We make cleaning machines and sell them from a catalogue to city contractors, parks and campuses.
Our customers can't find staff for daily sweeping, so we need a driverless, battery-powered sidewalk sweeper.

1. Volume is 200 a year. Cost matters, but this is a premium product: buyers set it against a ride-on sweeper and its driver.
2. It clears at least 1.6 m in one pass at 4 km/h, yet gets through a gap of 1.3 m between posts.
3. It turns round within 4.5 m without shunting.
4. It stores in a bay 2.7 m long and under a door 1.8 m high, and weighs no more than 550 kg empty.
5. It carries 35 kg of litter, and 40 litres of water to lay the dust.
6. It runs 6 hours on a charge from a 48 V supply, at an average draw of 1,200 W. It charges from our standard 58 V, 40 A charger.
7. It empties itself into containers with a rim up to 950 mm high.
8. Fully loaded, it climbs 8% ramps all day and crosses 20 mm kerb lips.
9. Anything that reaches out beyond the body gives way at less than 100 N when it meets a post or a foot, and returns by itself.
10. It works in rain and dust, in air up to 40 °C.
11. It has an emergency stop to ISO 13850 that a passer-by can use.
12. Worn sweeping parts and filters are changed on site with hand tools, without taking the body apart.
13. We have machining, sheet metal work, welding and assembly in house. Our regular suppliers cover castings, forgings, plastics, composites, rubber, extrusions, springs, gears, circuit boards and coatings.

---

I start with the loads. My mass budget is 425 kg empty, but the pieces add up to about 486 kg, an estimate that still has to be weighed. With 35 kg of litter and 40 kg of water I design for 561 kg, or 5,500 N. I take 2,200 N of that on the front and 3,300 N on the rear.

An 8% ramp asks 440 N, and rolling at 2% another 110 N.

**How to pick litter up on 1,200 W**

Suction alone is simple, but 30 m/s in a 150 mm pipe is 0.53 m³/s. At 2.5 kPa that is 1.3 kW, more than the whole allowance. So brushes move the litter and air only takes the dust. Disc brushes of 480 mm bring it to a roller 600 mm long and 300 mm across. At 500 rpm the roller's tips run at 7.9 m/s and throw litter over the top into a hopper. A 250 W fan draws the dust through a panel filter.

**Wide at work, narrow at the gate**

Two fixed discs span 1,170 mm. That passes the 1.3 m gap but misses 1.6 m, and larger fixed discs only exchange one failure for the other. I add two discs on arms. A sideways slide would also reach, but it can't yield to a post ahead. An arm on a vertical pin can. With the arms 30° ahead of sideways the bristles span 1,770 mm. Swung to 80° ahead, they lie within the inner pair's width.

Each arm rests against a rubber stop on a lever, and an actuator sets the lever. A spring holds the arm there. Its 5 mm wire, 31 mm mean diameter and 32 coils give 6.7 N/mm. Stretched by 57 mm it pulls 380 N at 56 mm from the pin, so 21 N·m, or 41 N at the disc's axis. At the far end of its 45° the force is 70 N. While the arm yields, the actuator feels only the spring, at most 37 N·m against its rated 40. The spring's tolerance can use up that margin, so its greatest force has to be worked out.

The disc gives by 395 mm along the path. From 1.26 m/s, 561 kg needs at least 445 J / 0.395 m = 1,130 N to stop within that. The drives reach 1,900 N, but only the rear tyres brake, so stopping on wet paving is to be tested.

All discs lean 4° to bear ahead and outboard. Each side's carrier hangs on parallel links and floats in a slotted rod end, so paving doesn't load the actuator. A spring takes about 187 N off the bristles.

**Turning in 4.5 m**

Four wheels steered to 40° turn about a point 1,190 mm from the middle, and the folded brushes then sweep a circle of 4.85 m. One front wheel at 70° brings that point to 364 mm and the circle to 3.95 m. I take three wheels.

The turning point now lies inside the rear wheels' half track of 395 mm, so the inner wheel has to run slowly backward. Each rear wheel therefore gets its own motor.

Turning the front wheel on the spot takes about 2,200 N × 0.8 × 40 mm = 70 N·m. A 400 W servo through its planetary gearbox and a 20:60 gear pair gives 97 N·m. The stem runs in two taper roller bearings. At a 20 mm lip the wheel pushes back with 1,270 N, 205 mm below the lower bearing. That is 260 N·m, or 41 MPa in the 40 mm seat, before any shock.

**A hopper where the axle wants to be**

The hopper must be low, behind the roller and within the stored length, so it lies between the rear wheels. A normal transaxle would pass straight through it. Hub motors would leave the room free, but put windings, brakes and encoders 200 mm above wet paving. I set a twin transaxle above the hopper's mouth, at 569 mm, and drive each wheel by chain, 15 to 25 teeth. At the peak of 190 N·m the chain pulls 190 / 0.0507 = 3.7 kN. Jack screws tension it.

Each wheel turns on a stub axle. With 1,650 N down and half of that sideways at the tyre, the 25 mm seat sees 262 N·m, or 171 MPa, so the axle is S355. The notch at the seat's shoulder, fatigue and kerb shock aren't in that sum, and must be worked out before release. A bent rib leads this moment from the wheel plate into the frame.

**Lifting litter over a rim**

A single swinging arm would turn the hopper with it and spill the load on the way. Two pairs of 900 mm links with equal spacing top and bottom keep it level. Over 100° they carry it 1,056 mm up and 886 mm back. Then the bin opens against its rear shell like a clamshell.

The hoist is weakest at the top: 2 × 6,000 N × 67 mm = 804 N·m. That holds 92 kg, so 57 kg is left for the hopper, which I estimate at 40 kg with its links. Carried 886 mm back, 75 kg of hopper and litter take about 650 N off the front wheel's 2,200 N.

**Frame and skin for 200 a year**

The chassis and upper frame are welded S235 box section with laser-cut plates. Plates can change without tooling. The hopper is 304, as it stays wet. Bores that must line up are reamed after welding, and shims take up the scatter between weldments.

Most large curved panels are vacuum formed from ABS and routed. This wants draft, generous radii and lapped seams, as the edges scatter. Side panels behind the doors curve one way only, so they are cut flat and bent hot. The small camera pods need a true inner face too, and are moulded. The tank is rotationally moulded HDPE. Door hinges are printed in PA12. Heavy fittings on the roof clamp through it onto the frame.

Motors, actuators, wheels, battery, brushes and sensors are bought.

**Wires, heat and stop**

Drivers and computer share an aluminium box under the roof. Its 162 W of heat would build up if it were sealed, so a filter fan blows through it and a duct leads the air down through the open floor. At about 28 W/K the box runs 6 K over the air in the shell.

Cables leave through split entries at the box's ends. Those to the carriers and arms drop through the deck and hang in loops; the hood's hangs behind the deck. The hopper's cables follow the links.

The stop button's two contacts act on a safety relay that drops two contactors in series. The spring brakes then close.

**Building and changing parts**

Chassis, traction and steering come first, then brushes, roller, battery and tank. The upper frame, hopper and electronics follow, and the shell goes on last.

Each disc comes off with three bolts. The roller slides out to the right, behind a skirt panel and a dowelled plate. The filter draws out rearward through a door with four screws.

**Check against the brief**

- Cost: not costed. Parts, labour and tooling at 200 a year have yet to be set against a ride-on sweeper and its driver.
- Width and speed: met, 1,770 mm at 4.5 km/h, and 1,170 mm folded. How clean it sweeps at that speed is to be tested.
- Turning: met, 3.95 m.
- Storage: met, 2,370 mm long folded and 1,610 mm high.
- Mass: about 486 kg, to be weighed.
- Payload: 35 kg is within the hoist's force. How litter heaps in the bin, and the balance with the hopper out, are to be tested. Water: missed. The tank holds about 42 litres, but about 6 lie below its outlet, so only 36 can be sprayed. The outlet must move into the tank's floor, and the beads across floor and roof need gaps, as they trap about 1 litre each of water and air. About 41 litres should then come out, which is to be measured.
- Running time: 48 V × 150 Ah / 1,200 W = 6.0 h, with no reserve for ageing or a cut-off before empty. The battery therefore needs more capacity. To be tested.
- Charging: to be tested. Hours at 40 A call for a fuse of 40 / 0.8 = 50 A, and the heat in the box for the next size, so I fit 60 A. The socket is rated at just the charger's 40 A, with no margin on a hot day. It has to match the charger's plug, so the pair's heating must be tested, and both halves changed if they run too hot. A charge of 150 Ah lasts about 4 h.
- Emptying: the height is met, as the lowest rubber flap clears 1,065 mm. The hopper swings out through the container's place, so the machine has to lift first and then back up to it. That is to be tested.
- Ramp: met, 550 N against 770 N rated.
- Lip: the drive has the force. Shock at speed is to be tested.
- Giving way: missed in part. At work an arm yields at 41 to 70 N, square to it at the disc's axis. Folded ahead, its lever to a post is only 90 mm, which takes about 240 N. The inner discs, the crossbar, the camera pods and the kerb sensor don't yield, nor does an arm that is struck from behind. Brush carriers, crossbar, pods and kerb sensor need sprung mounts that yield below 100 N from any side and return. Their springs have to be worked out, must hold the carriers still while they sweep, and may let the cameras shake. A carrier can yield rearward by only about 100 mm before its disc meets the roller's hood. With the arms folded the controller therefore keeps the machine to 0.5 m/s. It must also brake at a touch, which takes 70 J / 0.1 m = 700 N.
- Rain, dust and heat: to be tested. I expect about 51 °C in the box on a 40 °C day, which the rating of each unit in it has to cover.
- Stop: to be assessed. There is one button, on the front left of the roof. From the hopper it is out of reach, so each flank needs another near the tail that stands out no farther than the wheel cover.
- Service: met, as hand tools free the discs, roller and filter, and only a skirt panel and the filter's door, with four screws each, come off the body.

One weak spot can't stay. The hopper's links close on each other like shears as they rise and have no guard, only a sounder, cameras and the stop. Halfway along they overlap with 2 mm between them, so a plate on one has to cover the gap there. Nearer the pins they need pressure-sensitive edges that stop and reverse the hoist; its overrun has to be tested.

Two others stay open. An arm that yields from its working position meshes its bristles with the inner disc's. The controller has to stop both discs when the arm's angle sensor shows this, and the bristles' drag has to be added to the arm's 70 N. The arms won't bear a person's weight. Someone who steps on one could fall, so each arm needs a no-step sign. I accept that the large hood and hopper sheets are deburred by hand.

The model that follows doesn't yet have the sprung mounts with their braking at a touch, the guards on the hopper's links, the larger battery, the tank's new outlet and beads, the stop buttons on the flanks, or the no-step signs. All of these hold up its release.

design.py (build123d, millimetres) builds the pieces and their assembly, and ends with product, the parts list, where each made piece names the folder of its shop programs. Part 1 of 7:

FILE: design.py
"""Autonomous sidewalk sweeper: three wheels, four disc brushes, a roller and a self-dumping hopper."""
import math
from functools import cache
from itertools import accumulate, pairwise

from build123d import *


# Main sizes. x is to the robot's left, y rearward; the origin lies on the floor under the steering axis.
WHEELBASE, TRACK = 1000, 790
FRONT_R, FRONT_W = 150, 110
REAR_R, REAR_W = 200, 75
SIDES = (1, -1)  # left, right

# Chassis and upper frame
RAIL_W, RAIL_H, TUBE, TUBE_WALL, LIGHT_WALL = 40, 60, 30, 3, 2
FRAME_TOP, DECK_T, PLATE_T = 500, 6, 8
FRAME_LOW, RAIL_Z, DECK_TOP = FRAME_TOP - RAIL_H, FRAME_TOP - RAIL_H / 2, FRAME_TOP + DECK_T
RAIL_X, RAIL_Y0, RAIL_Y1 = 400, 20, 1404
CROSS_Y = (110, 420, 740)
HOOP_TOP, FOOT_T = 1200, 6
FRONT_POST, MID_Y, BACK_Y = (280, -60), 720, 1313
ROOF_RAIL_X, ROOF_BEARER_HALF = 150, 332

# Standard parts; screws without a lock nut come with a locking patch to DIN 267-28. thread: (pitch, clearance hole)
THREAD = {3: (0.5, 3.4), 4: (0.7, 4.5), 5: (0.8, 5.5), 6: (1, 6.6), 8: (1.25, 9), 10: (1.5, 11), 12: (1.75, 13.5), 16: (2, 17.5), 20: (2.5, 22)}
CLEAR = {d: hole for d, (_, hole) in THREAD.items()}
CAP_HEAD = {3: (5.5, 2.5), 4: (7, 3), 5: (8.5, 4), 6: (10, 5), 8: (13, 6)}  # ISO 4762: head, key
BUTTON_HEAD = {4: (7.6, 2.2, 2.5), 5: (9.5, 2.75, 3), 6: (10.5, 3.3, 4), 8: (14, 4.4, 5)}  # ISO 7380: head, height, key
HEX_HEAD = {8: (13, 5.3), 10: (16, 6.4), 12: (18, 7.5)}  # ISO 4017: flats, height
LOCK_NUT = {5: (8, 4.7, 6.2), 8: (13, 6.8, 9.2), 10: (16, 8.4, 11.4), 16: (24, 14.8, 19.6), 20: (30, 18, 24)}  # ISO 7040: flats, hexagon, height
CIRCLIP = {12: (11.5, 1, 3.3, 1.8, 1.7, 3.4, 3.3), 20: (19, 1.2, 4, 2.6, 2, 4, 3.6), 25: (23.9, 1.2, 4.4, 3, 2, 4, 4.2),
           50: (47, 2, 6.9, 5.1, 2.5, 5, 6.3)}  # DIN 471: groove, thickness, height of lugs, band, plier holes, width of lugs, gap
BALL_BEARING = {6204: (20, 47, 14), 6205: (25, 52, 15), 6910: (50, 72, 12)}  # bore, outside, width
LEAD = 0.5  # lead-in chamfer
EDGE_BREAK = 0.3  # on the cut edges that a hand meets; it is milled, and left undrawn
TIGHT, BUSH_FIT, PUSH_FIT, RUBBER_FIT = 0.02, 0.05, 0.1, 0.4  # interference of a rolling bearing (N7), a bronze and a polymer bush, and rubber in a cut hole
CHAIN_TAKE_UP, CHAIN_SLACK, BELT_TAKE_UP = 18, 3, 4  # travel in the slots that tension them, and how much of it slackens a new chain
SHIM = 2  # pack of shims, chosen at assembly, that takes up the scatter between two weldments
PLAY = 0.06  # off a pin that runs in a bush or an eye
DOWEL, DOWEL_L = 8, 10  # ISO 8752 spring pin
END_WASHER = (28, 6.6, 3)  # holds a hub on its shaft, by a screw in the DIN 332 centre hole
MAGNET_GAP, MAGNET_RISE = 1.5, 7.3  # from a magnet's face to its sensor, and to the steel shaft under its holder
KEY, KEY_OUT = 6, 2.8  # DIN 6885 key 6 x 6, and its groove's depth in the hub

# Gearmotors and linear actuators
SHAFT_D, SHAFT_L, PILOT_D, BOSS_D = 20, 54, 50, 36  # output shaft, pilot, and the hubs on that shaft
MOTOR_PCD = 70
# actuators: length drawn in, pin, eye, tube, motor
SMALL_ACTUATOR, LONG_ACTUATOR, BIG_ACTUATOR = (210, 12, 20, 30, 36), (260, 12, 20, 30, 36), (377, 12, 28, 46, 58)
STUD_COLLAR, STUD_HOLE = 16, 12.2
EYE_OUT = STUD_COLLAR + 10.2  # from the plate that carries a stud to the middle of the actuator on it

# Shell. The turquoise panels are the outer layer; the black ones lap behind them.
WALL, BOND, SEAM, PANEL_WASHER = 3, 0.2, 5, 1.6  # formed wall, bond line, gap between panels
OUTER, INNER = (0, WALL), (WALL + BOND / 2, 2 * WALL + BOND / 2)  # depths of the two layers under the hull's surface
INSIDE_R = WALL / 2  # between two walls of a moulding
NOSE_PROUD = 0.3  # the nose, which takes the knocks, is drawn from thicker sheet
NOSE_LAYER = (-NOSE_PROUD, WALL)
QUARTER_LAYER = (WALL + 0.18, 2 * WALL + 0.18)  # two bent sheets take a wider bond line
SILL_LAYER = (WALL + 0.35, INNER[1])  # the sill is drawn thinner, so that the door shuts over it
WAIST, LEAN_HEIGHT = 500, 660  # the hull is upright below its waist, and leans in above it
NOSE_Y, NOSE_LEAN, NOSE_DEPTH = -230, 44, 220
SHOULDER_X, SHOULDER_LEAN = 430, 67
FLANK_X, FLANK_LEAN, FLANK_Y = 450, 24, 690  # behind FLANK_Y the flank is curved one way only
NOSE_SEAM, LAP_SEAM, DOOR_SEAM, TAIL_SEAM = -10, -40, 690, 1375
TAIL_Y, FACE_Y = 1415, 1440  # rear panel, and its raised face
VISOR_LOW, SILL_TOP, VALANCE_LOW, SKIRT_LOW, LAP = 1128, 540, 362, 120, 18
BROW = (-180, 1212)  # front of the roof's rim: y, z
RIM_SLOPE = 4.5
BAND_LINE = [(NOSE_SEAM + SEAM, VISOR_LOW), (DOOR_SEAM, 1228), (TAIL_SEAM, 1300)]  # lower edge of the black side band
QUARTER_LINE = [(TAIL_SEAM, 1282), (1120, 1235, 110), (1055, 800, 150), (TAIL_SEAM, 640)]  # edge of the black rear quarter
COVER_Z, COVER_D, COVER_X, RING_T = 460, 500, 475, 5  # wheel cover
SKIRT_FRONT, STAY_Y, STAY_Z, STAY_W, STAY_T = 330, (430, 1285), (250, 460), 36, 2  # four screws free a skirt panel, for the wheel, the chain and the roller
LOCK, LOCK_GRIP = (520, 635), 64  # y, z; depth of the tongue
LAMP_LINE = [(0, 447), (205, 447, 30), (262, 402, 30), (440, 402), (440, WAIST - 2), (0, WAIST - 2)]
LAMP_LAYER, HEADLAMP = (-1, WALL), (320, 452)  # depths; x, z
NOSE_CAMERA_Z, SONAR = 1012, (195, 562)
WINDOW_W, WINDOW_Z, WINDOW_TOP, WINDOW_Y = 256, 1158, 1240, (-194, -136)  # sensor window in the visor
TAIL_LOW, TAIL_MOUTH, TAIL_TOP, LINK_SLOT = 432, 535, 1331, (350, 384, 1200)
FACE = (330, 718, 1318)  # raised rear face: half width, bottom, top
TAIL_CAMERA_Z, TAIL_LAMP, BRAKE_LAMP_Z = (778, 965, 1115), (180, 772), 1262

# Roof and what stands on it
ROOF_Z, PLATEAU = 1390, (0.76, 640, 1310)  # the flat top: its share of the rim's width, its front and back
PLINTH, PLINTH_Z = (200, 682, 1200), 1415  # half width, front, back
LIDAR_Y, ROOF_POST_Y = 790, (720, 1150)
STRUT, STRUT_Z = (345, 1240), 1398
DOME_AT, STOP_AT, PAD_SLOPE = (0, 130, 1322), (195, 130, 1319), 12
PUCK = (160, 930)
POD_ROOT, POD_TURN, POD_REACH = (280, -60), -27, 180  # front pod: its cable hole in the roof, its heading, and how far out its camera hangs
POD_SEAT, POD_REFLECTOR = 2, (172, 1226)  # the camera's seat stands out; the reflector's middle: along the pod, height
# rows along a pod: distance from its cable hole, half width, bottom, top
POD_ROWS = [(-120, 26, 1232, 1260), (-98, 35, 1230, 1267), (-60, 46, 1228, 1275), (-25, 52, 1229, 1278), (15, 54, 1231, 1279), (60, 51, 1234, 1277), (100, 46, 1228, 1274),
            (133, 43, 1202, 1270), (160, 42, 1187, 1267), (185, 41, 1186, 1263), (207, 33, 1186, 1256), (219, 18, 1190, 1246)]
TAIL_POD_ROOT, TAIL_POD_TURN, TAIL_POD_REACH, POD_LENS = (372, 1385), 42, 150, (138, 1270, 15)  # the amber band: its start along the pod, foot and height
TAIL_POD_ROWS = [(-85, 30, 1318, 1346), (-40, 42, 1316, 1370), (0, 46, 1310, 1378), (45, 46, 1296, 1361), (85, 44, 1264, 1338), (120, 42, 1240, 1320),
                 (150, 41, 1238, 1308), (176, 33, 1238, 1298), (188, 18, 1242, 1288)]
# Where a pod runs out on the roof, its shell ends in a land about 1 high; the land's line, along and across the pod
POD_HEELS = {"front": [(-72, -46), (-84, -35), (-89, -25), (-84, -10), (-73, 10), (-56, 30), (-33, 45), (0, 58)],
             "rear": [(-12, -48), (-22, -35), (-25, -20), (-25, 0), (-26, 20), (-22, 35), (-6, 48)]}
GATE_OUT, GATE_WELL = 16.5, (6, 0.8)  # a lower shell's gate is sunk in the camera's seat: distance from the camera's axis; diameter and depth of its well

# Steering
FORK_X, FORK_T, CROWN_Z, CROWN_T = 66, 10, 315, 15
HEAD_D, HEAD_Z = 80, (334, 515)
LOWER_TAPER, UPPER_TAPER, TAPER_ANGLE, TAPER_CORNER = 32008, 30206, 13.856, 1  # taper roller bearings; the outer raceway's angle from the axis, and the corner radius at each ring's back
TAPER_BEARING = {32008: (40, 68, 19, 19, 14.5), 30206: (30, 62, 17.25, 16, 14)}  # bore, outside, width in all, of the inner and of the outer ring
TAPER_ROLLERS = {32008: (6.6, 22, 12.358, -114.304, 126.157), 30206: (7.5, 16, 11.927, -100.123, 111.295)}  # diameter, count, lean, height where the cones meet, from there to a roller's middle
(LOWER_BORE, LOWER_OD, LOWER_T), (UPPER_BORE, UPPER_OD, UPPER_T) = (TAPER_BEARING[number][:3] for number in (LOWER_TAPER, UPPER_TAPER))
TAPER_Z, STEM_COLLAR = (345 + LOWER_T, 500), 50  # backs of the two cups; the collar runs in the seal
HORN_X, HEAD_BOLT_Y, HEAD_PLATE_T = 90, 40, 12
MODULE, PINION_TEETH, GEAR_TEETH, BACKLASH = 2.5, 20, 60, 0.1
GEAR_Z, GEAR_W, GEAR_BOSS, PINION_W, PINION_BOSS = 543, 25, 15, 27, 15
PINION_X = MODULE * (PINION_TEETH + GEAR_TEETH) / 2
BRIDGE_Z, BRIDGE_T, BRIDGE_X, BRIDGE_L, BRIDGE_HALF = 581, 4, 27, 266, 92

# Traction
WHEEL_PLATE_X, WHEEL_RIB_H = 312, 31
HUB_X = WHEEL_PLATE_X + PLATE_T
HUB_BEARINGS, HUB_FACE, WHEEL_PCD, DISC_T = (16, 75), TRACK / 2 - HUB_X, 100, 5
CHAIN_PITCH, CHAIN_LINKS, CHAIN_TEETH, CHAIN_CENTRES, ROLLER_D = 12.7, 84, (15, 25), 405.9, 8.51  # ISO 606 chain 08B-1
SPROCKET_Z, SPROCKET_T, SPROCKET_PCD = 10, 7.2, 72
AXLE_Y = 830
AXLE = (AXLE_Y, REAR_R + math.sqrt(CHAIN_CENTRES**2 - (WHEELBASE - AXLE_Y) ** 2))  # transaxle: y, z
AXLE_BOLTS, AXLE_FLANGE, AXLE_HALF = [(-35, 33), (35, 33), (-32, -39)], (96, 100, 14), WHEEL_PLATE_X - SHIM
AXLE_MOTOR, AXLE_MOTOR_D = (-100, 0), 96
JACK_BLOCK, JACK_GAP, JACK_L = (20, 30, 12), 8, 40  # the jack screw under each flange carries the chain's pull
CHAIN_GUARD, CHAIN_GUARD_T, CHAIN_GUARD_POSTS = (58, 26, 50, 338), 2, (160, 300)  # half width, depth, its ends and its screws along the chain

# Disc brushes and their arms
BRUSH_D, BRUSH_PLATE_D, BRUSH_TOP, BRUSH_PLATE_T, BRUSH_PCD = 480, 280, 82, 15, 80  # heights on a brush count along its axis, from the tips of the bristles
BRUSH_TILT, INNER_AHEAD = 4, 60  # each disc dips ahead and outward, and lets go of the litter inboard
HUB_SPIGOT, OUTER_SHAFT_L, MOTOR_SEAT, MOTOR_SEAT_T = 7, 72, 92, 15
INNER_BRUSH, KING_PIN = (350, 115), (205, -100)
KING_PILOT = 18  # pressed into the carrier, so that the pin and its magnet cannot turn
ARM_L, ARM_AHEAD = 520, 30  # degrees ahead of sideways
ARM_W, ARM_T, ARM_LOW, ARM_TOP, ARM_START = 50, 3, 164, 205, 52
GUARD_D, GUARD_TYRE, GUARD_Z, GUARD_DISC_T = 330, 34, 115, 5
NOSE_PLATE_Z, NOSE_PLATE_T, BASE_Z, BASE_T = 141, 6, 126, 10  # the plates under the outer and the inner motor
KNUCKLE_Z, KNUCKLE_H, KNUCKLE_W, KNUCKLE_BOLTS = 142, 60, 62, (70, 100)
SPRING_POST, NOZZLE = 290, (48, -83)  # on the arm
HOSE_CLIPS, HOSE_RUN, ARM_LEAD, ARM_TIE = (160, 203), (-31, 203), (18, 213), 270  # clips and tie along the arm; hose and motor lead across it
NOZZLE_H, SPRAY_Z, SPRAY_L, SPRAY_DIP = 44, 28, 45, 25  # a nozzle's tip points ahead, over the brush and down at the paving
LEVER_Z, LEVER_R, STOP_POST, STOP_D, BREAKAWAY = 211, 85, (30, -51), 20, 45
SPRING_Z, SPRING_D, SPRING_WIRE, SPRING_COILS, SPRING_FREE = 241, 36, 5, 32, 225
SENSOR_Z, SENSOR_STRAP_T, SWING_POST = 268, 4, (235, 146)
# Brush lift
LIFT_L, LIFT_RISE, LIFT_X, LIFT_W = 200, 100, 250, 80
LIFT_ANGLE = math.degrees(math.asin(LIFT_RISE / 2 / LIFT_L))
CARRIER_Y, CARRIER_Z = 206, (190, 280)
HANGER_PINS = [(CARRIER_Y + LIFT_L * math.cos(math.radians(LIFT_ANGLE)), z + LIFT_RISE / 2) for z in CARRIER_Z]
CHEEK_X = (LIFT_X - LIFT_W / 2 - 1.3 - PLATE_T, LIFT_X + LIFT_W / 2 + 1.3)
LIFT_EYES = [(CARRIER_Y, 660), (CARRIER_Y, 235)]
# At work, brushes and roller float in slotted rod ends, and a spring takes part of their weight
BRUSH_FLOAT, ROLLER_FLOAT, FLOAT_BUSH = (40, 25), (15, 12), (12, 14, 20, 19, 1)  # travel up and down
RELIEF_WIRE, RELIEF_COILS, RELIEF_FREE, RELIEF_FOOT = 3.5, 32, 174, (160, 180)
ROLLER_RELIEF_WIRE, ROLLER_RELIEF_COILS, ROLLER_RELIEF_FREE = 3, 34, 165

# Roller
ROLLER, ROLLER_R, ROLLER_L = (WHEELBASE - 350, 150), 150, 600
HOOD_PIVOT, HOOD_X, HOOD_T, SHEET_T = (440, 190), 305, 5, 2
HOOD_LINE = [(478, 70), (478, 240), (570, 330), (771, 330), (756, 360), (738, 391)]  # its rear lip follows an arc about the pivot, and stays on the duct's seal
ROLLER_MOTOR, BELT_PITCH, PULLEY_TEETH, PULLEY_X = (560, 390), 5, (30, 60), 330  # HTD 5M belt, 15 wide
BELT_GUARD_H, ROLLER_LUG_X, ROLLER_LUG_T, ROLLER_EYES = 60, 88, 10, [(598, 662), (650, 374)]
IDLER_BOLTS, IDLER_DOWELS = [(484, 125), (590, 319), (775, 319)], [(484, 165), (735, 319)]
FLAP_T, STRIP_T, FLAP_L, SIDE_FLAP_L = 4, 3, 580, 320
ROLLER_COLLAR, ROLLER_END_PLAY = (50, 28, 25.2), 1  # the collar's flange, nose and bore

# Hopper: points are y, z
BIN_X, WING_X = 300, 302
BIN_SIDE = [(841, 115), (1268, 115), (1412, 247), (1412, 419), (1334, 497, 10), (1311, 497, 10), (823, 248)]
BIN_FLOOR = [(826, 245), (843, 118), (1265, 118)]
SHELL_LINE = [(1262, 105), (1415, 245), (1415, 425), (1356, 484)]  # its lip reaches under the bin's floor, whose edge seal shuts on it
BIN_PIVOT, TIP_CRANKS = (1325, 476), [(105, -75), (320, -125)]  # radius and direction of the tipping actuator's two eyes
LINK_L, LINK_W, LINK_PINS, LINK_X = 900, 48, [(1368, 220), (1258, 105)], (358, 368)  # the straight link, then the dog-legged one
DOG_LEG, LINK_BOSS_HOLE = (90, -470), 24.2
TORQUE_TUBE, CRANK, HOIST_FOOT, HOIST_X = (42.4, 4), (124, 130), (1130, 530), 353  # the crank leaves 5 of stroke at each end
BIN_GUIDES, GUIDE_PLAY, GUIDE_FLOOR = [(940, 225), (1070, 335)], 1, 5  # pads that centre the stowed bin under its seals

# Dust filter and fan
FILTER, FILTER_Y, FILTER_Z, FILTER_FRAME_T = (580, 401, 80), 1146, 560, 6
DUCT_LINE, DUCT_BACK = [(769, 353), (915, 434), (915, FILTER_Z - FILTER_FRAME_T)], 1324
FILL_SENSOR, FILL_HOLE = 125, 22.5  # up the duct's sloping roof: it looks down at the front of the bin, which fills last
LID_HALF, LID_ENDS, LID_H, LID_GROMMET, SHAKER_PAD = 290.5, (-235, 263), 140, (0, 160), 8
DOOR_HALF, DOOR_TOP, DOOR_GASKET, DOOR_LUG = 315, 703, 4, (22, 130, 10)  # the filter's door in the tail; its gasket is squeezed to 3
FAN_X, FAN_Y, FAN_OUTLET = 90, -105, (60, 150, 45)
EXHAUST, EXHAUST_X, EXHAUST_SOCKET = (50, 100, 1.5), 350, 25  # box section that leads the air down into the left wheel well
EXHAUST_GAP = 0.5  # all round the duct in the fan's socket, filled with polyurethane adhesive sealant

# Battery, water and electronics
BATTERY, BATTERY_Y = (490, 310, 290), 298
TANK, TANK_Y, TANK_Z, TANK_WALL, TANK_NECK = (580, 415, 180), 688, 680, 4, (360, -48)
TANK_WING = (420, 110)  # reach and width of the wing that brings the filler out to the left door
BEARER_Y, STRAP_T, CRUSH_TUBE = (560, 820), 1.5, (16, 2.5)
PUMP, MANIFOLD, MANIFOLD_PORTS = (-322, 383), (-145, 15), (-27, -9, 9, 27)
SERVICE, SERVICE_BOLTS = (352, 385), [(-60, -35), (60, -35)]
SOUNDER = (975, 528)  # in the right wheel well: it warns before the machine reverses or swings its hopper out
WAIST_TOP, MOUNT_H = 895, 15
BOX_HALF, BOX_H, BOX_T, BOX_LID_T, BOX_FLANGE, BOX_MOUNT_X = 240, 160, 2.5, 1.5, 22, 160
LID_GASKET, LID_GAP = 3, 2  # the foam under the lid, free and squeezed
BOX_L, BOX_Y, BOX_Z = MID_Y - FRONT_POST[1] + 60, (MID_Y + FRONT_POST[1]) / 2, WAIST_TOP + MOUNT_H
UNIT_X, UNIT_W, SOCKET_OUT = 160, 140, 8  # two rows, with an aisle between them for plugs and bends
UNITS = {  # side, middle along the box, length, height, and columns and rows of sockets
    "Computer": (1, 15, 120, 75, 4, 1),
    "Router": (1, 108, 45, 75, 2, 3),
    "Network switch": (1, 215, 150, 45, 8, 2),
    "Safety relay": (1, 502, 45, 75, 2, 3),
    "Actuator driver": (1, 582, 100, 70, 5, 3),
    "Auxiliary fuse box": (1, 673, 66, 70, 5, 2),
    "Fuse box": (-1, 50, 190, 70, 7, 2),
    "Contactor": (-1, 192, 75, 70, 3, 2),
    "Second contactor": (-1, 275, 75, 70, 3, 2),
    "Steering driver": (-1, 353, 66, 55, 3, 2),
    "Brush driver": (-1, 452, 115, 60, 5, 2),
    "Traction controller": (-1, 572, 108, 70, 4, 2),
    "Converter": (-1, 670, 72, 70, 2, 2),
}
BOARD, BOARD_AT, BOARD_LIFT = (170, 140, 1.6), (UNIT_X, 385), 10
BOARD_OUTPUTS = {"brake": (-54, 2), "pump": (-37, 1), "shaker": (-20, 1), "enable": (9, 1), "head": (21, 2), "marker": (33, 4), "stop": (45, 1), "beacon": (57, 1), "sounder": (69, 1)}  # x, sockets
BOARD_INPUTS = {"can": [-68], "angle": [-46, -32, -18], "sonar": [10, 24], "level": [38], "supply": [62]}
BOARD_SOCKETS = {"safe": [(-71, 62)], **{name: [(x, 62 - 11 * k) for k in range(count)] for name, (x, count) in BOARD_OUTPUTS.items()},
                 **{name: [(x, -63) for x in row] for name, row in BOARD_INPUTS.items()}}  # one for each cable
LANE, ENTRY, ENTRY_T, ENTRY_Z = 12, (208, 10), 10, BOX_Z + 122  # cable entries in the ends of the box: pitch, half size of the window
# A filter fan behind the left door blows over the computer; the air leaves over the drivers, down a duct and out through the open floor
BOX_FAN, BOX_FAN_SIZE, BOX_FAN_HOLE = (46, BOX_Z + 82), (126, 72), 120  # y, z; width and depth; opening in the box
BOX_FAN_FLANGE, BOX_FAN_PITCH = (170, 130, 4), (152, 90)
CLINCH_NUT = (6.4, 2.2, 8.7, 2)  # M5: hole, length of the shank, diameter and height of the body
VENT, VENT_LOW = (640, BOX_Z + 108), FRAME_TOP + 20  # y, z of the duct's mouth in the box; its lower end passes over the rail on its way in
VENT_PLAY, VENT_COLLAR, VENT_SQUEEZE = 3, (14, 10), 2  # all round the duct in the wall; width and thickness of the foam that shuts this gap, and its squeeze
VENT_LUG, VENT_LUG_PITCH = (48, 12, 3), 30  # width, length ahead of its screws, thickness


def either_side(lanes):
    return {s * lane: d for s in SIDES for lane, d in lanes.items()}


ENTRY_CABLES = {  # front and rear: {lane: diameter of its cable}
    -1: either_side({16: 8, 15: 8, 14: 4, 13: 6, 12: 4, 11: 6, 10: 4, 9: 4, 3.5: 12}) | {-6: 4, -5: 6, -2: 5, -1: 5, 0: 5, 1: 4, 2: 6, 5: 10, 6.5: 7, 7.5: 7},
    1: either_side({9: 7, 8: 6, 7: 4, 6: 4, 5: 4, 4: 4, 3: 4}) | {-16.5: 11, -15: 11, -13.5: 5, -12.5: 5, -11.5: 5, -10.5: 5, -9.75: 4, -2.25: 4, -1.5: 4, -0.6: 4, 0: 6, 1: 4, 2: 4,
                                                                10: 4, 11: 6, 12: 7, 13: 4, 15: 6, 16: 9},
}

# Panel brackets and door hinges
BRACKET_T, BRACKET_W, BRACKET_H, RIVET_NUT_D = 2, 30, 33, 9
BRACKET_REACH, DECK_REACH = FLANK_X - INNER[1] - BOND - RAIL_X, 65
HINGE, HINGE_Z, HINGE_R, HINGE_BEND = (362, -75), (556, 815), 116, 138

# Stereo camera, lidar mast and crossbar
STEREO = (224, 46, 30)
PEDESTAL_D, PEDESTAL_H, BEACON_H, CAP_H = 200, 77, 15, 45
CROSSBAR, CROSSBAR_Z, STRUT_TOP_X, WING_CAMERA_X = (1090, 100, 25), 1512, 405, 496
STRUT_TUBE, STRUT_STAY = (16, 2), 10


# ---------------------------------------------------------------- features and placing
X, Y, Z = Vector(1, 0, 0), Vector(0, 1, 0), Vector(0, 0, 1)
ON = (Align.CENTER, Align.CENTER, Align.MIN)
UNDER = (Align.CENTER, Align.CENTER, Align.MAX)


def polar(r, degrees, about=(0, 0)):
    return (about[0] + r * math.cos(math.radians(degrees)), about[1] + r * math.sin(math.radians(degrees)))


def circle_of(count, d, start=0, about=(0, 0)):
    return [polar(d / 2, start + 360 * k / count, about) for k in range(count)]


def corners(x, y, about=(0, 0)):
    return [(about[0] + i * x, about[1] + j * y) for i, j in ((-1, -1), (1, -1), (1, 1), (-1, 1))]


def symmetric(half):
    """An outline from its half at +x."""
    return [*half, *((-p[0], *p[1:]) for p in reversed(half) if p[0])]


def aim(point, z=Z, x=None):
    """A place whose z axis points along z. Along the X axis, its x and y are the product's y and z."""
    z = Vector(z)
    return Plane(point, x_dir=x if x is not None else Y if abs(z.X) > 0.99 else X - z * z.X, z_dir=z).location


def across(x, yz=(0, 0), way=1):
    return aim((x, *yz), X * way)


def outward(x, *spots):
    """Places on the left and the right whose z axes point away from the middle."""
    return [across(s * x, yz, s) for s in SIDES for yz in spots]


def inward(x, *spots):
    return [across(s * x, yz, -s) for s in SIDES for yz in spots]


def upright(x, t, yz=(0, 0)):
    """The two places of a side plate of thickness t whose inner face lies x from the middle."""
    return [across(x, yz), across(-x - t, yz)]


def level(spots, z, way=1):
    return [aim((x, y, z), Z * way) for x, y in spots]


def paired(*spots):
    return [(s * x, y) for s in SIDES for x, y in spots]


def outline(points):
    """A face through corners (x, y) or (x, y, radius)."""
    if sum(a[0] * b[1] - a[1] * b[0] for a, b in zip(points, [*points[1:], points[0]])) < 0:
        points = points[::-1]
    with BuildSketch() as face:
        Polygon(*[p[:2] for p in points], align=None)
        for x, y, *radius in points:
            if radius:
                fillet(face.vertices().sort_by_distance((x, y, 0))[0], radius[0])
    return face.sketch


def rounded(points, radius):
    return [(*p[:2], radius) for p in points]


def plate(points, t, holes=None, windows=(), slots=None, heading=0, travel=0):
    """A flat piece on z = 0 from its corners or its diameter; holes, and slots along a heading: {diameter: centres}."""
    with BuildPart() as flat:
        with BuildSketch():
            add(outline(points)) if isinstance(points, list) else Circle(points / 2)
            for window in windows:
                add(outline(window), mode=Mode.SUBTRACT)
            for d, centres in (holes or {}).items():
                with Locations(*centres):
                    Circle(d / 2, mode=Mode.SUBTRACT)
            for d, centres in (slots or {}).items():
                with Locations(*centres):
                    SlotCenterToCenter(travel, d, rotation=heading, mode=Mode.SUBTRACT)
        extrude(amount=t)
    return flat.part


def turned(outside, inside=(), lead=LEAD):
    """A piece about z from steps (diameter, from, to), outside and in the bore, with a chamfer at each end."""
    def contour(steps, way):
        points = [(d / 2, z) for d, *ends in steps for z in ends]
        (r0, z0), (r1, z1) = points[0], points[-1]
        return [(r0 - way * lead, z0), (r0, z0 + lead), *points[1:-1], (r1, z1 - lead), (r1 - way * lead, z1)] if lead else points
    bore = contour(inside, -1) if inside else [(0, outside[0][1]), (0, outside[-1][2])]
    with BuildPart() as piece:
        with BuildSketch(Plane.XZ):
            Polygon(*dict.fromkeys([*contour(outside, 1), *bore[::-1]]), align=None)
        revolve(axis=Axis.Z)
    return piece.part


def ring(d, bore, length, lead=LEAD):
    return turned([(d, 0, length)], [(bore, 0, length)], lead)


def clipped(d, start, groove, end=3, play=PLAY):
    """Steps of a pin of nominal size d whose DIN 471 groove begins at groove."""
    root, t = CIRCLIP[d][:2]
    return [(d - play, start, groove), (root, groove, groove + t + 0.1), (d - play, groove + t + 0.1, groove + t + end)]


def drilled(piece, d, places, depth):
    """The piece with a hole that goes depth down from each place."""
    with BuildPart() as result:
        add(piece)
        with Locations(*places):
            Cylinder(d / 2, depth, align=UNDER, mode=Mode.SUBTRACT)
    return result.part


def box_tube(length, w=TUBE, h=TUBE, holes=None, wall=TUBE_WALL):
    """Box section along +y from the origin; holes: {diameter: distances along it}, upright through both walls."""
    with BuildPart() as tube:
        with BuildSketch(Plane.XZ):
            RectangleRounded(w, h, wall)
            Rectangle(w - 2 * wall, h - 2 * wall, mode=Mode.SUBTRACT)
        extrude(amount=-length)
        for d, spots in (holes or {}).items():
            with Locations(*[p if isinstance(p, tuple) else (0, p) for p in spots]):
                Cylinder(d / 2, h, mode=Mode.SUBTRACT)
    return tube.part


def folded(path, t, width, radius=None):
    """Sheet bent along x: path is one face's section in (y, z), and the metal lies to its left."""
    radius, points = radius or t, [Vector(p) for p in path]
    ways = [(b - a).normalized() for a, b in zip(points, points[1:])]
    near, far = [], []
    for p, a, b in zip(points, [ways[0], *ways], [*ways, ways[-1]]):
        q, turn = p + Z.cross(a + b) * (t / (1 + a.dot(b))), a.cross(b).Z
        near.append((p.X, p.Y, radius + t * (turn > 0)) if abs(turn) > 1e-6 else (p.X, p.Y))
        far.append((q.X, q.Y, radius + t * (turn < 0)) if abs(turn) > 1e-6 else (q.X, q.Y))
    with BuildPart() as sheet:
        with BuildSketch(Plane.YZ):
            add(outline(near + far[::-1]))
        extrude(amount=width / 2, both=True)
    return sheet.part


def mirrored(piece):
    with BuildPart() as other:
        add(piece.mirror(Plane.YZ))
    return other.part


def hollow(outer, inner, mouth):
    """The wall between two bodies whose flat, open ends both lie in the plane mouth."""
    def opens(face):
        return face.geom_type == GeomType.PLANE and abs(mouth.to_local_coords(face.center()).Z) < 0.001
    rims = [next(filter(opens, body.faces())).outer_wire() for body in (outer, inner)]
    skins = [f for body in (outer, inner) for f in body.faces() if not opens(f)]
    return Solid(Shell([*skins, Face(rims[0], [rims[1]])])).fix()


# ---------------------------------------------------------------- standard parts
@cache
def make_cap_screw(d, length):
    head, key = CAP_HEAD[d]
    with BuildPart() as screw:
        add(turned([(d, -length, 0), (head, 0, d)], lead=d / 10))
        with BuildSketch(Plane.XY.offset(d)):
            RegularPolygon(key / 2, 6, major_radius=False)
        extrude(amount=-0.55 * d, mode=Mode.SUBTRACT)
    return screw.part


@cache
def make_button_screw(d, length):
    head, high, key = BUTTON_HEAD[d]
    with BuildPart() as screw:
        with BuildSketch(Plane.XZ):
            Polygon((0, -length), (d / 2, -length), (d / 2, 0), (head / 2, 0), (0.45 * head, 0.4 * high), (0.24 * head, high), (0, high), align=None)
        revolve(axis=Axis.Z)
        with BuildSketch(Plane.XY.offset(high)):
            RegularPolygon(key / 2, 6, major_radius=False)
        extrude(amount=-0.6 * high, mode=Mode.SUBTRACT)
    return screw.part


@cache
def make_hex_bolt(d, length):
    flats, high = HEX_HEAD[d]
    with BuildPart() as bolt:
        with BuildSketch():
            RegularPolygon(flats / 2, 6, major_radius=False)
        extrude(amount=high)
        Cylinder(d / 2, length, align=UNDER)
    return bolt.part


@cache
def make_lock_nut(d):
    flats, hexagon, high = LOCK_NUT[d]
    with BuildPart() as nut:
        with BuildSketch():
            RegularPolygon(flats / 2, 6, major_radius=False)
        extrude(amount=hexagon)
        Cylinder(0.45 * flats, high, align=ON)
        Hole(d / 2)
    return nut.part


@cache
def make_circlip(d):
    root, t, lug_h, band, hole, lug_w, gap = CIRCLIP[d]
    r, lug_x = root / 2, (gap + lug_w) / 2
    with BuildPart() as clip:
        with BuildSketch() as flat:
            with Locations((0, 0.2 * band)):
                Circle(r + 0.8 * band)  # off centre: the ring thins toward its lugs
            with Locations(*paired((lug_x, -0.6 * r))):
                Rectangle(lug_w, r + lug_h, align=(Align.CENTER, Align.MAX))
            Circle(r + lug_h, mode=Mode.INTERSECT)
            Circle(r, mode=Mode.SUBTRACT)
            Rectangle(gap, r + 2 * lug_h, align=(Align.CENTER, Align.MAX), mode=Mode.SUBTRACT)
            fillet(flat.vertices(), 0.15 * band)
            with Locations(*paired((lug_x, -math.sqrt((r + lug_h - hole) ** 2 - lug_x**2)))):
                Circle(hole / 2, mode=Mode.SUBTRACT)
        extrude(amount=t)
    return clip.part


@cache
def make_inner_ring(number):
    bore, outside, width = BALL_BEARING[number]
    land = bore + 0.32 * (outside - bore)
    return turned([(land, 0, 0.3 * width), (land + 8, 0.3 * width, 0.7 * width), (land, 0.7 * width, width)], [(bore, 0, width)], 0)  # with its row of balls


@cache
def make_outer_ring(number):
    bore, outside, width = BALL_BEARING[number]
    land, low, high = bore + 0.32 * (outside - bore) + 0.2, 0.3 * width - 0.1, 0.7 * width + 0.1
    return turned([(outside, 0, width)], [(land, 0, low), (land + 8, low, high), (land, high, width)], 0.3)


@cache
def make_bush(bore, outside, flange, length, t):
    """Flanged plain bush: the flange stands on z = 0, the sleeve points down."""
    return turned([(outside, -length, 0), (flange, 0, t)], [(bore, -length, t)], 0)


@cache
def make_ring(d, bore, length):
    return ring(d, bore, length, 0)


@cache
def make_key(length):
    """Along z about the origin; its back is on x = 0."""
    with BuildPart() as key:
        with BuildSketch(Plane.YZ):
            SlotOverall(length, KEY, rotation=90)
        extrude(amount=KEY)
    return key.part


def key_place(d, z):
    return Pos(d / 2 - 3.5, 0, z)


def with_keyseat(shaft, d, z, length):
    with BuildPart() as result:
        add(shaft)
        add(key_place(d, z) * make_key(length), mode=Mode.SUBTRACT)
    return result.part


def with_keyway(hub, d):
    with BuildPart() as result:
        add(hub)
        Box(d / 2 + KEY_OUT, KEY, 400, align=(Align.MIN, Align.CENTER, Align.CENTER), mode=Mode.SUBTRACT)
    return result.part


# ---------------------------------------------------------------- bought drives
MOTOR_BOLTS = circle_of(4, MOTOR_PCD, 45)


def motor_holes(at=(0, 0), turn=0):
    return {PILOT_D + 0.3: [at], CLEAR[6]: circle_of(4, MOTOR_PCD, 45 + turn, at)}


def gearmotor(body):
    """A gearmotor's case from its steps; the mounting face is z = 0 and the shaft points down."""
    with BuildPart() as case:
        add(turned([(PILOT_D, -3, 0), (86, 0, 16), *body], lead=1))
        Cylinder(SHAFT_D / 2 + 0.05, 40, mode=Mode.SUBTRACT)
        with Locations((0, 0, 15)):
            Cylinder(15.05, 10.1, mode=Mode.SUBTRACT)  # output bearing
        with Locations(*MOTOR_BOLTS):
            Cylinder(3, 14, align=ON, mode=Mode.SUBTRACT)
    return case.part


@cache
def make_output_shaft(length=SHAFT_L):
    with BuildPart() as shaft:
        add(turned([(SHAFT_D, -length, 10), (30, 10, 20)]))
        add(key_place(SHAFT_D, 19 - length) * make_key(32))
        with Locations((0, 0, -length)):
            Cylinder(3, 16, align=ON, mode=Mode.SUBTRACT)  # DIN 332 centre hole, M6
    return shaft.part


@cache
def make_set_screw():
    with BuildPart() as screw:
        add(turned([(6, -8, 0)], lead=0.6))
        with BuildSketch():
            RegularPolygon(1.5, 6, major_radius=False)
        extrude(amount=-3, mode=Mode.SUBTRACT)
    return screw.part


def set_screw_place(z):
    return aim((-BOSS_D / 2, 0, z), -X)


def keyed(hub, z):
    """A hub with its keyway, and a hole for a set screw opposite it at height z."""
    return drilled(with_keyway(hub, SHAFT_D), 6, [set_screw_place(z)], BOSS_D / 2 - 5)


@cache
def make_actuator_case(size):
    """The rear eye lies at the origin with its pin along z; the rod points along x and the motor lies at +y."""
    length, pin, eye, tube, motor = size
    start, gear, offset = 0.9 * eye, 1.5 * eye, (tube + motor) / 2 + 3
    with BuildPart() as case:
        Cylinder(eye / 2, eye)
        Box(eye, eye, eye, align=(Align.MIN, Align.CENTER, Align.CENTER))
        Hole(pin / 2)
        with BuildSketch(Plane.YZ.offset(start)):
            with Locations((offset / 2, 0)):
                SlotCenterToCenter(offset, motor + 4)
        extrude(amount=gear)
        with Locations(across(start + gear, (offset, 0))):
            Cylinder(motor / 2, 1.8 * motor, align=ON)
        with Locations(across(start + gear)):
            Cylinder(tube / 2, length - start - gear - 1.2 * eye, align=ON)
            Cylinder(eye / 2 + 0.05, length, align=ON, mode=Mode.SUBTRACT)
    return case.part


@cache
def make_actuator_rod(size):
    length, pin, eye = size[:3]
    with BuildPart() as rod:
        add(across(0) * turned([(eye, 2.4 * eye + 1 - length, 0.55 * eye)], lead=2))
        Hole(pin / 2)
    return rod.part


@cache
def make_slotted_rod(size, up, down):
    """The stud lies at the origin, and floats by up toward the case and by down away from it."""
    length, _, eye = size[:3]
    with BuildPart() as rod:
        add(across(-up) * turned([(eye, 2.4 * eye + 1 - length, -0.55 * eye)], lead=2))
        with BuildSketch(Pos((down - up) / 2, 0)):
            SlotCenterToCenter(up + down, 2 * FLOAT_BUSH[1])
            SlotCenterToCenter(up + down - 0.1, FLOAT_BUSH[1] + 0.1, mode=Mode.SUBTRACT)
        extrude(amount=FLOAT_BUSH[3] / 2 - 0.6, both=True)
    return rod.part


def actuator_places(rear, front, pin):
    """Places of case and rod between two eyes whose pins lie along pin."""
    way = (Vector(front) - Vector(rear)).normalized()
    return aim(rear, pin, way), aim(front, pin, way)


def eye_stud(d, collar):
    """A welded stud that carries an actuator's eye and its circlip."""
    return turned([(12, -6, 0), (d, 0, collar), *clipped(12, collar, collar + 20.4)])


@cache
def make_eye_stud():
    return eye_stud(20, STUD_COLLAR)


def headed_pin(grip):
    """A pin of 12 with its head under z = 0, a press seat next to it, and a circlip groove after grip."""
    return turned([(18, -3, 0), (12.05, 0, 7), *clipped(12, 8, grip)])


# ---------------------------------------------------------------- shell
def bezier(points, t):
    return sum((Vector(p) * (math.comb(3, k) * t**k * (1 - t) ** (3 - k)) for k, p in enumerate(points)), Vector())


def hull(s, z):
    """The hull at height z. s runs from 0 at the middle of the nose over 1 at the shoulder and 2 at the flank to 3 at the tail; it is negative on the right."""
    lean = (max(z - WAIST, 0) / LEAN_HEIGHT) ** 2
    nose, shoulder, flank = NOSE_Y + NOSE_LEAN * lean, SHOULDER_X - SHOULDER_LEAN * lean, FLANK_X - FLANK_LEAN * lean
    if abs(s) <= 1:
        p = bezier([(0, nose), (0.66 * shoulder, nose), (shoulder - 14, nose + 31), (shoulder, nose + NOSE_DEPTH)], abs(s))
    elif abs(s) <= 2:
        p = bezier([(shoulder, nose + NOSE_DEPTH), (shoulder + 16, nose + NOSE_DEPTH + 216), (flank, FLANK_Y - 200), (flank, FLANK_Y)], abs(s) - 1)
    else:
        p = Vector(flank, FLANK_Y + (abs(s) - 2) * (FACE_Y - FLANK_Y))
    return Vector(math.copysign(p.X, s), p.Y, z)


def hull_normal(s, z):
    return (hull(s + 0.001, z) - hull(s - 0.001, z)).cross(hull(s, z + 0.1) - hull(s, z - 0.1)).normalized()


def beneath(s, z, depth):
    """The point at height z that lies depth under the hull's surface."""
    n = hull_normal(s, z)
    return hull(s, z) - Vector(n.X, n.Y) * (depth / (1 - n.Z**2))


def station(z, x=None, y=None):
    """The s at which the hull reaches x, or y."""
    low, high = 0, 3.2
    for _ in range(40):
        s = (low + high) / 2
        low, high = (s, high) if (hull(s, z).X < abs(x) if y is None else hull(s, z).Y < y) else (low, s)
    return math.copysign(s, x or 1)


def on_nose(x, z, depth=0):
    """A place on the nose whose z axis is the outward normal and whose x axis is level."""
    s = station(z, x)
    n = hull_normal(s, z)
    return aim(hull(s, z) - n * depth, n, Z.cross(n))


def rim_z(y):
    return BROW[1] + (y - BROW[0]) * math.tan(math.radians(RIM_SLOPE))


def steps(a, b, count):
    return [a + (b - a) * k / count for k in range(count + 1)]


def hull_curve(span, z, depth):
    points = [beneath(s, z, depth) for s in steps(*span, 28)]
    return Edge.make_spline(points, parameters=list(range(len(points))))


def heights(points):
    return steps(min(p[1] for p in points) - 15, max(p[1] for p in points) + 15, 7)


def layer(span, levels, depths):
    """A wall between two depths under the hull, lofted through level sections."""
    sections = []
    for z in levels:
        a, b = (hull_curve(span, z, depth) for depth in depths)
        sections.append(Wire([a, Edge.make_line(a @ 1, b @ 1), b, Edge.make_line(b @ 0, a @ 0)]))
    return Solid.make_loft(sections)


FRONT_SPAN, SIDE_SPAN = (-1.1, 1.1), (0.74, 3.0)


def front_panel(points, depths, back, holes=None):
    """A panel round the nose, as far back as y = back; points: its outline seen from the front."""
    with BuildPart() as panel:
        add(layer(FRONT_SPAN, heights(points), depths))
        add(Plane.XZ.offset(-back) * plate(points, 300, holes), mode=Mode.INTERSECT)
    return panel.part


def side_panel(points, depths, holes=None):
    """A panel on the left flank; points: its outline seen from the side."""
    with BuildPart() as panel:
        add(layer(SIDE_SPAN, heights(points), depths))
        add(across(250) * plate(points, 250, holes), mode=Mode.INTERSECT)
    return panel.part


def trim_view(rest, depth):
    """The plane that a formed flank panel is trimmed on: it rests on two corners, and the third stands clear."""
    a, b, c = (beneath(station(z, y=y), z, depth) for y, z in rest)
    up = (b - a).cross(c - X * 14 - a)
    return Plane((0, 0, 0), x_dir=Z.cross(up), z_dir=up)


def trim_line(view, line, depth):
    """A line on the flank as seen in view, run out past both ends. The scrap lies to its left."""
    points = [Vector(*tuple(view.to_local_coords(beneath(station(z, y=y), z, depth)))[:2]) for y, z in line]
    return [points[0] + (points[0] - points[1]).normalized() * 10, *points[1:-1], points[-1] + (points[-1] - points[-2]).normalized() * 10]


def trimmed_panel(points, depths, rest, lines):
    """A flank panel with square ends, trimmed along lines."""
    view, (ys, zs) = trim_view(rest, depths[1]), zip(*points)
    low = min(zs) - 5 * (len(lines) > 1)
    with BuildPart() as panel:
        add(side_panel([(min(ys), low), (max(ys), low), (max(ys), max(zs) + 5), (min(ys), max(zs) + 5)], depths))
        for line in lines:
            add(view.offset(300) * plate(scrap_beside(trim_line(view, line, depths[1])), 300), mode=Mode.SUBTRACT)
    return panel.part


def scrap_beside(line):
    ahead = X if line[-1].X > line[0].X else -X
    return [(p.X, p.Y) for p in (*line, line[-1] + ahead * 30 + Z.cross(ahead) * 300, line[0] - ahead * 30 + Z.cross(ahead) * 300)]


NOSE_EDGE = symmetric([(460, WAIST), (460, VISOR_LOW)])
VISOR_EDGE = symmetric([(460, VISOR_LOW - LAP), (460, BROW[1] - 1), (WINDOW_W / 2 + 1, BROW[1] - 1), (WINDOW_W / 2 + 1, WINDOW_Z - 1, 13)])
VISOR_EDGE[1], VISOR_EDGE[-2] = (460, BROW[1] + 4), (-460, BROW[1] + 4)  # the rim rises toward the shoulders
VALANCE_EDGE = symmetric([(460, VALANCE_LOW), (460, SILL_TOP)])
LAMP_EDGE = symmetric(LAMP_LINE[1:-1])
DOOR_EDGE = [(NOSE_SEAM + SEAM, WAIST), (DOOR_SEAM - SEAM, WAIST), (DOOR_SEAM - SEAM, BAND_LINE[1][1]), BAND_LINE[0]]
SIDE_EDGE = [(DOOR_SEAM, WAIST), (TAIL_SEAM, WAIST), *QUARTER_LINE[::-1], BAND_LINE[2], BAND_LINE[1]]
QUARTER_EDGE = [(TAIL_SEAM, 1288), (1100, 1246, 110), (1034, 788, 160), (TAIL_SEAM, 620)]
BAND_EDGE = [(LAP_SEAM + 1, VISOR_LOW - LAP - 4), (DOOR_SEAM, BAND_LINE[1][1] - LAP), (TAIL_SEAM, 1291), (TAIL_SEAM, rim_z(TAIL_SEAM) - 1), (LAP_SEAM + 1, rim_z(LAP_SEAM) - 1)]
SILL_EDGE = [(LAP_SEAM + 1, SILL_TOP), (LAP_SEAM + 1, VALANCE_LOW), (SKIRT_FRONT + LAP, VALANCE_LOW, 3), (SKIRT_FRONT + LAP, WAIST - LAP, 30), (TAIL_SEAM, WAIST - LAP), (TAIL_SEAM, SILL_TOP)]
SKIRT_EDGE = [(SKIRT_FRONT, WAIST - 3, 3), (SKIRT_FRONT, VALANCE_LOW, 60), (440, SKIRT_LOW, 40), (1250, SKIRT_LOW, 120), (TAIL_SEAM, 300, 200), (TAIL_SEAM, WAIST - 3, 3)]
SKIRT_BOLTS = [(y, z) for y in STAY_Y for z in STAY_Z]
DOOR_TRIM = ([*DOOR_EDGE[:2], (DOOR_EDGE[0][0], DOOR_EDGE[2][1])], [DOOR_EDGE[:1:-1]])
BAND_TRIM = ([(TAIL_SEAM, BAND_EDGE[0][1]), *BAND_EDGE[3:]], [[(y, rim_z(y) - 1.5) for y in (*steps(LAP_SEAM + 1, FLANK_Y, 3), TAIL_SEAM)], BAND_EDGE[2::-1]])
ARCH = {COVER_D + 14: [(WHEELBASE, COVER_Z)]}


@cache
def make_nose():
    panel = front_panel(NOSE_EDGE, NOSE_LAYER, NOSE_SEAM)
    return drilled(panel, 22, [on_nose(x, z, -5) for x, z in [(0, NOSE_CAMERA_Z), *paired(SONAR)]], 15)

@cache
def make_visor():
    return front_panel(VISOR_EDGE, INNER, LAP_SEAM)


@cache
def make_valance():
    return drilled(front_panel(VALANCE_EDGE, INNER, LAP_SEAM), 24, [on_nose(x, z, -5) for x, z in paired(HEADLAMP)], 20)


@cache
def make_lamp_bar():
    return front_panel(LAMP_EDGE, LAMP_LAYER, LAP_SEAM - 2)


@cache
def make_left_door():
    return drilled(trimmed_panel(DOOR_EDGE, OUTER, *DOOR_TRIM), 20, [across(FLANK_X + 5, LOCK)], 25)


@cache
def make_right_door():
    return mirrored(make_left_door())


@cache
def make_left_side_panel():
    return side_panel(SIDE_EDGE, OUTER, ARCH)


@cache
def make_right_side_panel():
    return mirrored(make_left_side_panel())


@cache
def make_left_quarter():
    return side_panel(QUARTER_EDGE, QUARTER_LAYER)


@cache
def make_right_quarter():
    return mirrored(make_left_quarter())


@cache
def make_left_band():
    return trimmed_panel(BAND_EDGE, INNER, *BAND_TRIM)


@cache
def make_right_band():
    return mirrored(make_left_band())


@cache
def make_left_skirt():
    return drilled(side_panel(SILL_EDGE, SILL_LAYER), 12, [across(FLANK_X, (WHEELBASE, SILL_TOP - 20))], 15)  # way for the ring lamp's lead


@cache
def make_right_skirt():
    return mirrored(make_left_skirt())


@cache
def make_skirt_panel():
    return plate(SKIRT_EDGE, WALL, {CLEAR[6]: SKIRT_BOLTS})


@cache
def make_skirt_stay():
    """A channel that hangs from the rail; its x is the height, and its back is z = 0."""
    half, depth, (low, high) = STAY_W / 2 - STAY_T, FLANK_X - WALL - RAIL_X - RAIL_W / 2, STAY_Z
    channel = folded([(-half, -depth), (-half, -STAY_T), (half, -STAY_T), (half, -depth)], STAY_T, high - low + 32)
    return pierced(Pos((low + high) / 2, 0) * channel, {RIVET_NUT_D: [(z, 0) for z in STAY_Z]})


def cover_profile(depth):
    """Radius and height of the wheel cover's face, depth under its surface: a flange, a raised rim and a shallow crown."""
    top, edge = COVER_X - FLANK_X - RING_T, COVER_D / 2 - 12
    return [(edge, WALL - depth), (edge - 12 - 0.3 * depth, WALL - depth, 8 + depth), (edge - 36 - 0.3 * depth, top - depth, 12 - depth), (edge - 62, top - 6 - depth, 30 + depth), (40, top - depth), (0, top - depth)]


@cache
def make_wheel_cover():
    with BuildPart() as cover:
        with BuildSketch(Plane.XZ):
            add(outline(cover_profile(0) + cover_profile(WALL)[::-1]))
        revolve(axis=Axis.Z)
    return cover.part


@cache
def make_light_ring():
    return plate(COVER_D, RING_T, {COVER_D - 56: [(0, 0)]})


def pad(place, w, length, radius, depth, drop, draft, blend=20):
    """A drafted boss of a formed panel, depth under its surface. Its flat top lies at place, and it reaches drop down."""
    slope = math.tan(math.radians(draft))
    with BuildPart() as boss:
        for down in (depth, drop):
            grow = down * slope - depth * math.hypot(1, slope)
            with BuildSketch(Plane(place).offset(-down)):
                Circle(radius + grow) if w == length == 2 * radius else RectangleRounded(w + 2 * grow, length + 2 * grow, radius + grow)
        loft()
        fillet(boss.faces().sort_by(Axis(place))[-1].edges(), blend - depth)
    return boss.part


def raised(form, pads, depth):
    """A form with its pads blended into it."""
    with BuildPart() as body:
        add(form)
        for boss in pads:
            add(boss)
            fillet(body.edges(Select.NEW), 14 + depth)
    return body.part


@cache
def tail_body(depth, front=TAIL_SEAM + 2):
    """The rear panel's form, depth under its surface: round corner pillars and a raised face."""
    sections = []
    for z in steps(TAIL_LOW - 15, TAIL_TOP + 15, 7):
        x = hull(3, z).X - depth * 1.01
        edge = [(x + (TAIL_SEAM - front) * 0.1, front), (x - (TAIL_Y - depth - TAIL_SEAM) * 0.1, TAIL_Y - depth, 30 - depth)]
        sections.append(Pos(0, 0, z) * outline(symmetric(edge)).wire())
    half, low, top = FACE
    return raised(Solid.make_loft(sections), [pad(aim((0, FACE_Y, (low + top) / 2), Y), 2 * half - 20, top - low - 34, 50, depth, FACE_Y - TAIL_Y + 5, 40)], depth)


TAIL_CUT = symmetric([(LINK_SLOT[1], TAIL_LOW - 30), (LINK_SLOT[1], LINK_SLOT[2], 12), (LINK_SLOT[0], LINK_SLOT[2], 12), (LINK_SLOT[0], TAIL_MOUTH, 12),
                      (DOOR_HALF + 2, TAIL_MOUTH, 4), (DOOR_HALF + 2, DOOR_TOP + 2, 8)])


@cache
def make_rear_panel():
    with BuildPart() as panel:
        add(tail_body(0))
        add(tail_body(WALL, TAIL_SEAM - 8), mode=Mode.SUBTRACT)
        add(Plane.XZ.offset(-FACE_Y - 10) * plate(symmetric([(470, TAIL_LOW), (470, TAIL_TOP)]), 100, windows=[TAIL_CUT]), mode=Mode.INTERSECT)
        for d, spots in {22: [(0, z) for z in TAIL_CAMERA_Z], 12: [*paired(TAIL_LAMP), (0, BRAKE_LAMP_Z)], CLEAR[6]: paired((RAIL_X, RAIL_Z))}.items():
            with Locations(*[aim((x, FACE_Y, z), Y) for x, z in spots]):
                Cylinder(d / 2, 80, mode=Mode.SUBTRACT)
    return panel.part


ROOF = Location((0, *BROW), (RIM_SLOPE, 0, 0))  # the roof is built on the plane of its rim
DOME_PLACE, STOP_PLACE = (Location(at, (PAD_SLOPE, 0, 0)) for at in (DOME_AT, STOP_AT))


def roof_rim():
    """Points round the rim, from the middle of the tail over the right side to the brow and back."""
    half = []
    for s in [*steps(0, 1, 7), *steps(1, 2.76, 9)[1:], 2.85]:
        z = BROW[1]
        for _ in range(6):
            z = rim_z(hull(s, z).Y)
        half.append((hull(s, z).X, hull(s, z).Y))
    x = half[-1][0] - 1
    half += [(x, FACE_Y - 60), (x - 12, FACE_Y - 28), (x - 42, FACE_Y - 8), (x - 95, FACE_Y + 1), (x - 180, FACE_Y + 4), (x - 290, FACE_Y + 5), (0, FACE_Y + 5)]
    return [Vector(x, y, rim_z(y)) for x, y in [*((-x, y) for x, y in half[:0:-1]), *half[:-1]]]


def roof_point(rim, t):
    """The roof's surface on the way from a point of its rim (t = 0) up to the flat top (t = 1)."""
    share, front, back = PLATEAU
    top = Vector(rim.X * share, front + (back - front) * (rim.Y - BROW[0]) / (FACE_Y - BROW[0]), ROOF_Z)
    run, rise = Vector(top.X - rim.X, top.Y - rim.Y), ROOF_Z - rim.Z
    wall = 0.55 * rise / (1 + (run.length / 560) ** 2)
    return bezier([rim, rim + Z * wall + run.normalized() * (0.2 * wall), top - run * 0.5 - Z * (0.15 * rise), top], t)


@cache
def roof_crown(depth):
    rim, rings = roof_rim(), []
    spacing = [0, *accumulate(math.sqrt((b - a).length) for a, b in zip(rim, [*rim[1:], rim[0]]))]
    for t in steps(0, 1, 24):
        points = []
        for k, p in enumerate(rim):
            up = (roof_point(p, t + 0.001) - roof_point(p, t - 0.001)).normalized()
            here = roof_point(p, t)
            along = (roof_point(rim[(k + 1) % len(rim)], t) - here).normalized() + (here - roof_point(rim[k - 1], t)).normalized()
            q = here - along.cross(up).normalized() * depth
            if t == 0:
                q -= up * (Plane(ROOF).to_local_coords(q).Z / up.dot(Plane(ROOF).z_dir))
            points.append(Vector(q.X, q.Y, ROOF_Z - depth) if t == 1 else q)
        rings.append(Wire([Edge.make_spline(points, periodic=True, parameters=spacing)]))
    return Solid.make_loft(rings)


@cache
def roof_body(depth):
    half, front, back = PLINTH
    pads = [pad(Pos(0, (front + back) / 2, PLINTH_Z), 2 * half, back - front, 50, depth, 30, 40), pad(DOME_PLACE, 172, 172, 86, depth, 20, 62), pad(STOP_PLACE, 64, 64, 32, depth, 22, 62),
            *(pad(Pos(x, y, STRUT_Z), 56, 136, 26, depth, 56, 18, 13) for x, y in paired(STRUT))]
    return raised(roof_crown(depth), pads, depth)


ROOF_NOTCH = rounded(corners(WINDOW_W / 2 + 1, WINDOW_Y[1] - BROW[0] + 4), 6)  # for the sensor window
PEDESTAL_BOLTS = circle_of(3, 160, 90, (0, LIDAR_Y))
ROOF_POSTS = paired(*[(ROOF_RAIL_X, y) for y in ROOF_POST_Y])
STRUT_BOLTS = paired(*[(STRUT[0] - 8, STRUT[1] + y) for y in (-40, 40)])
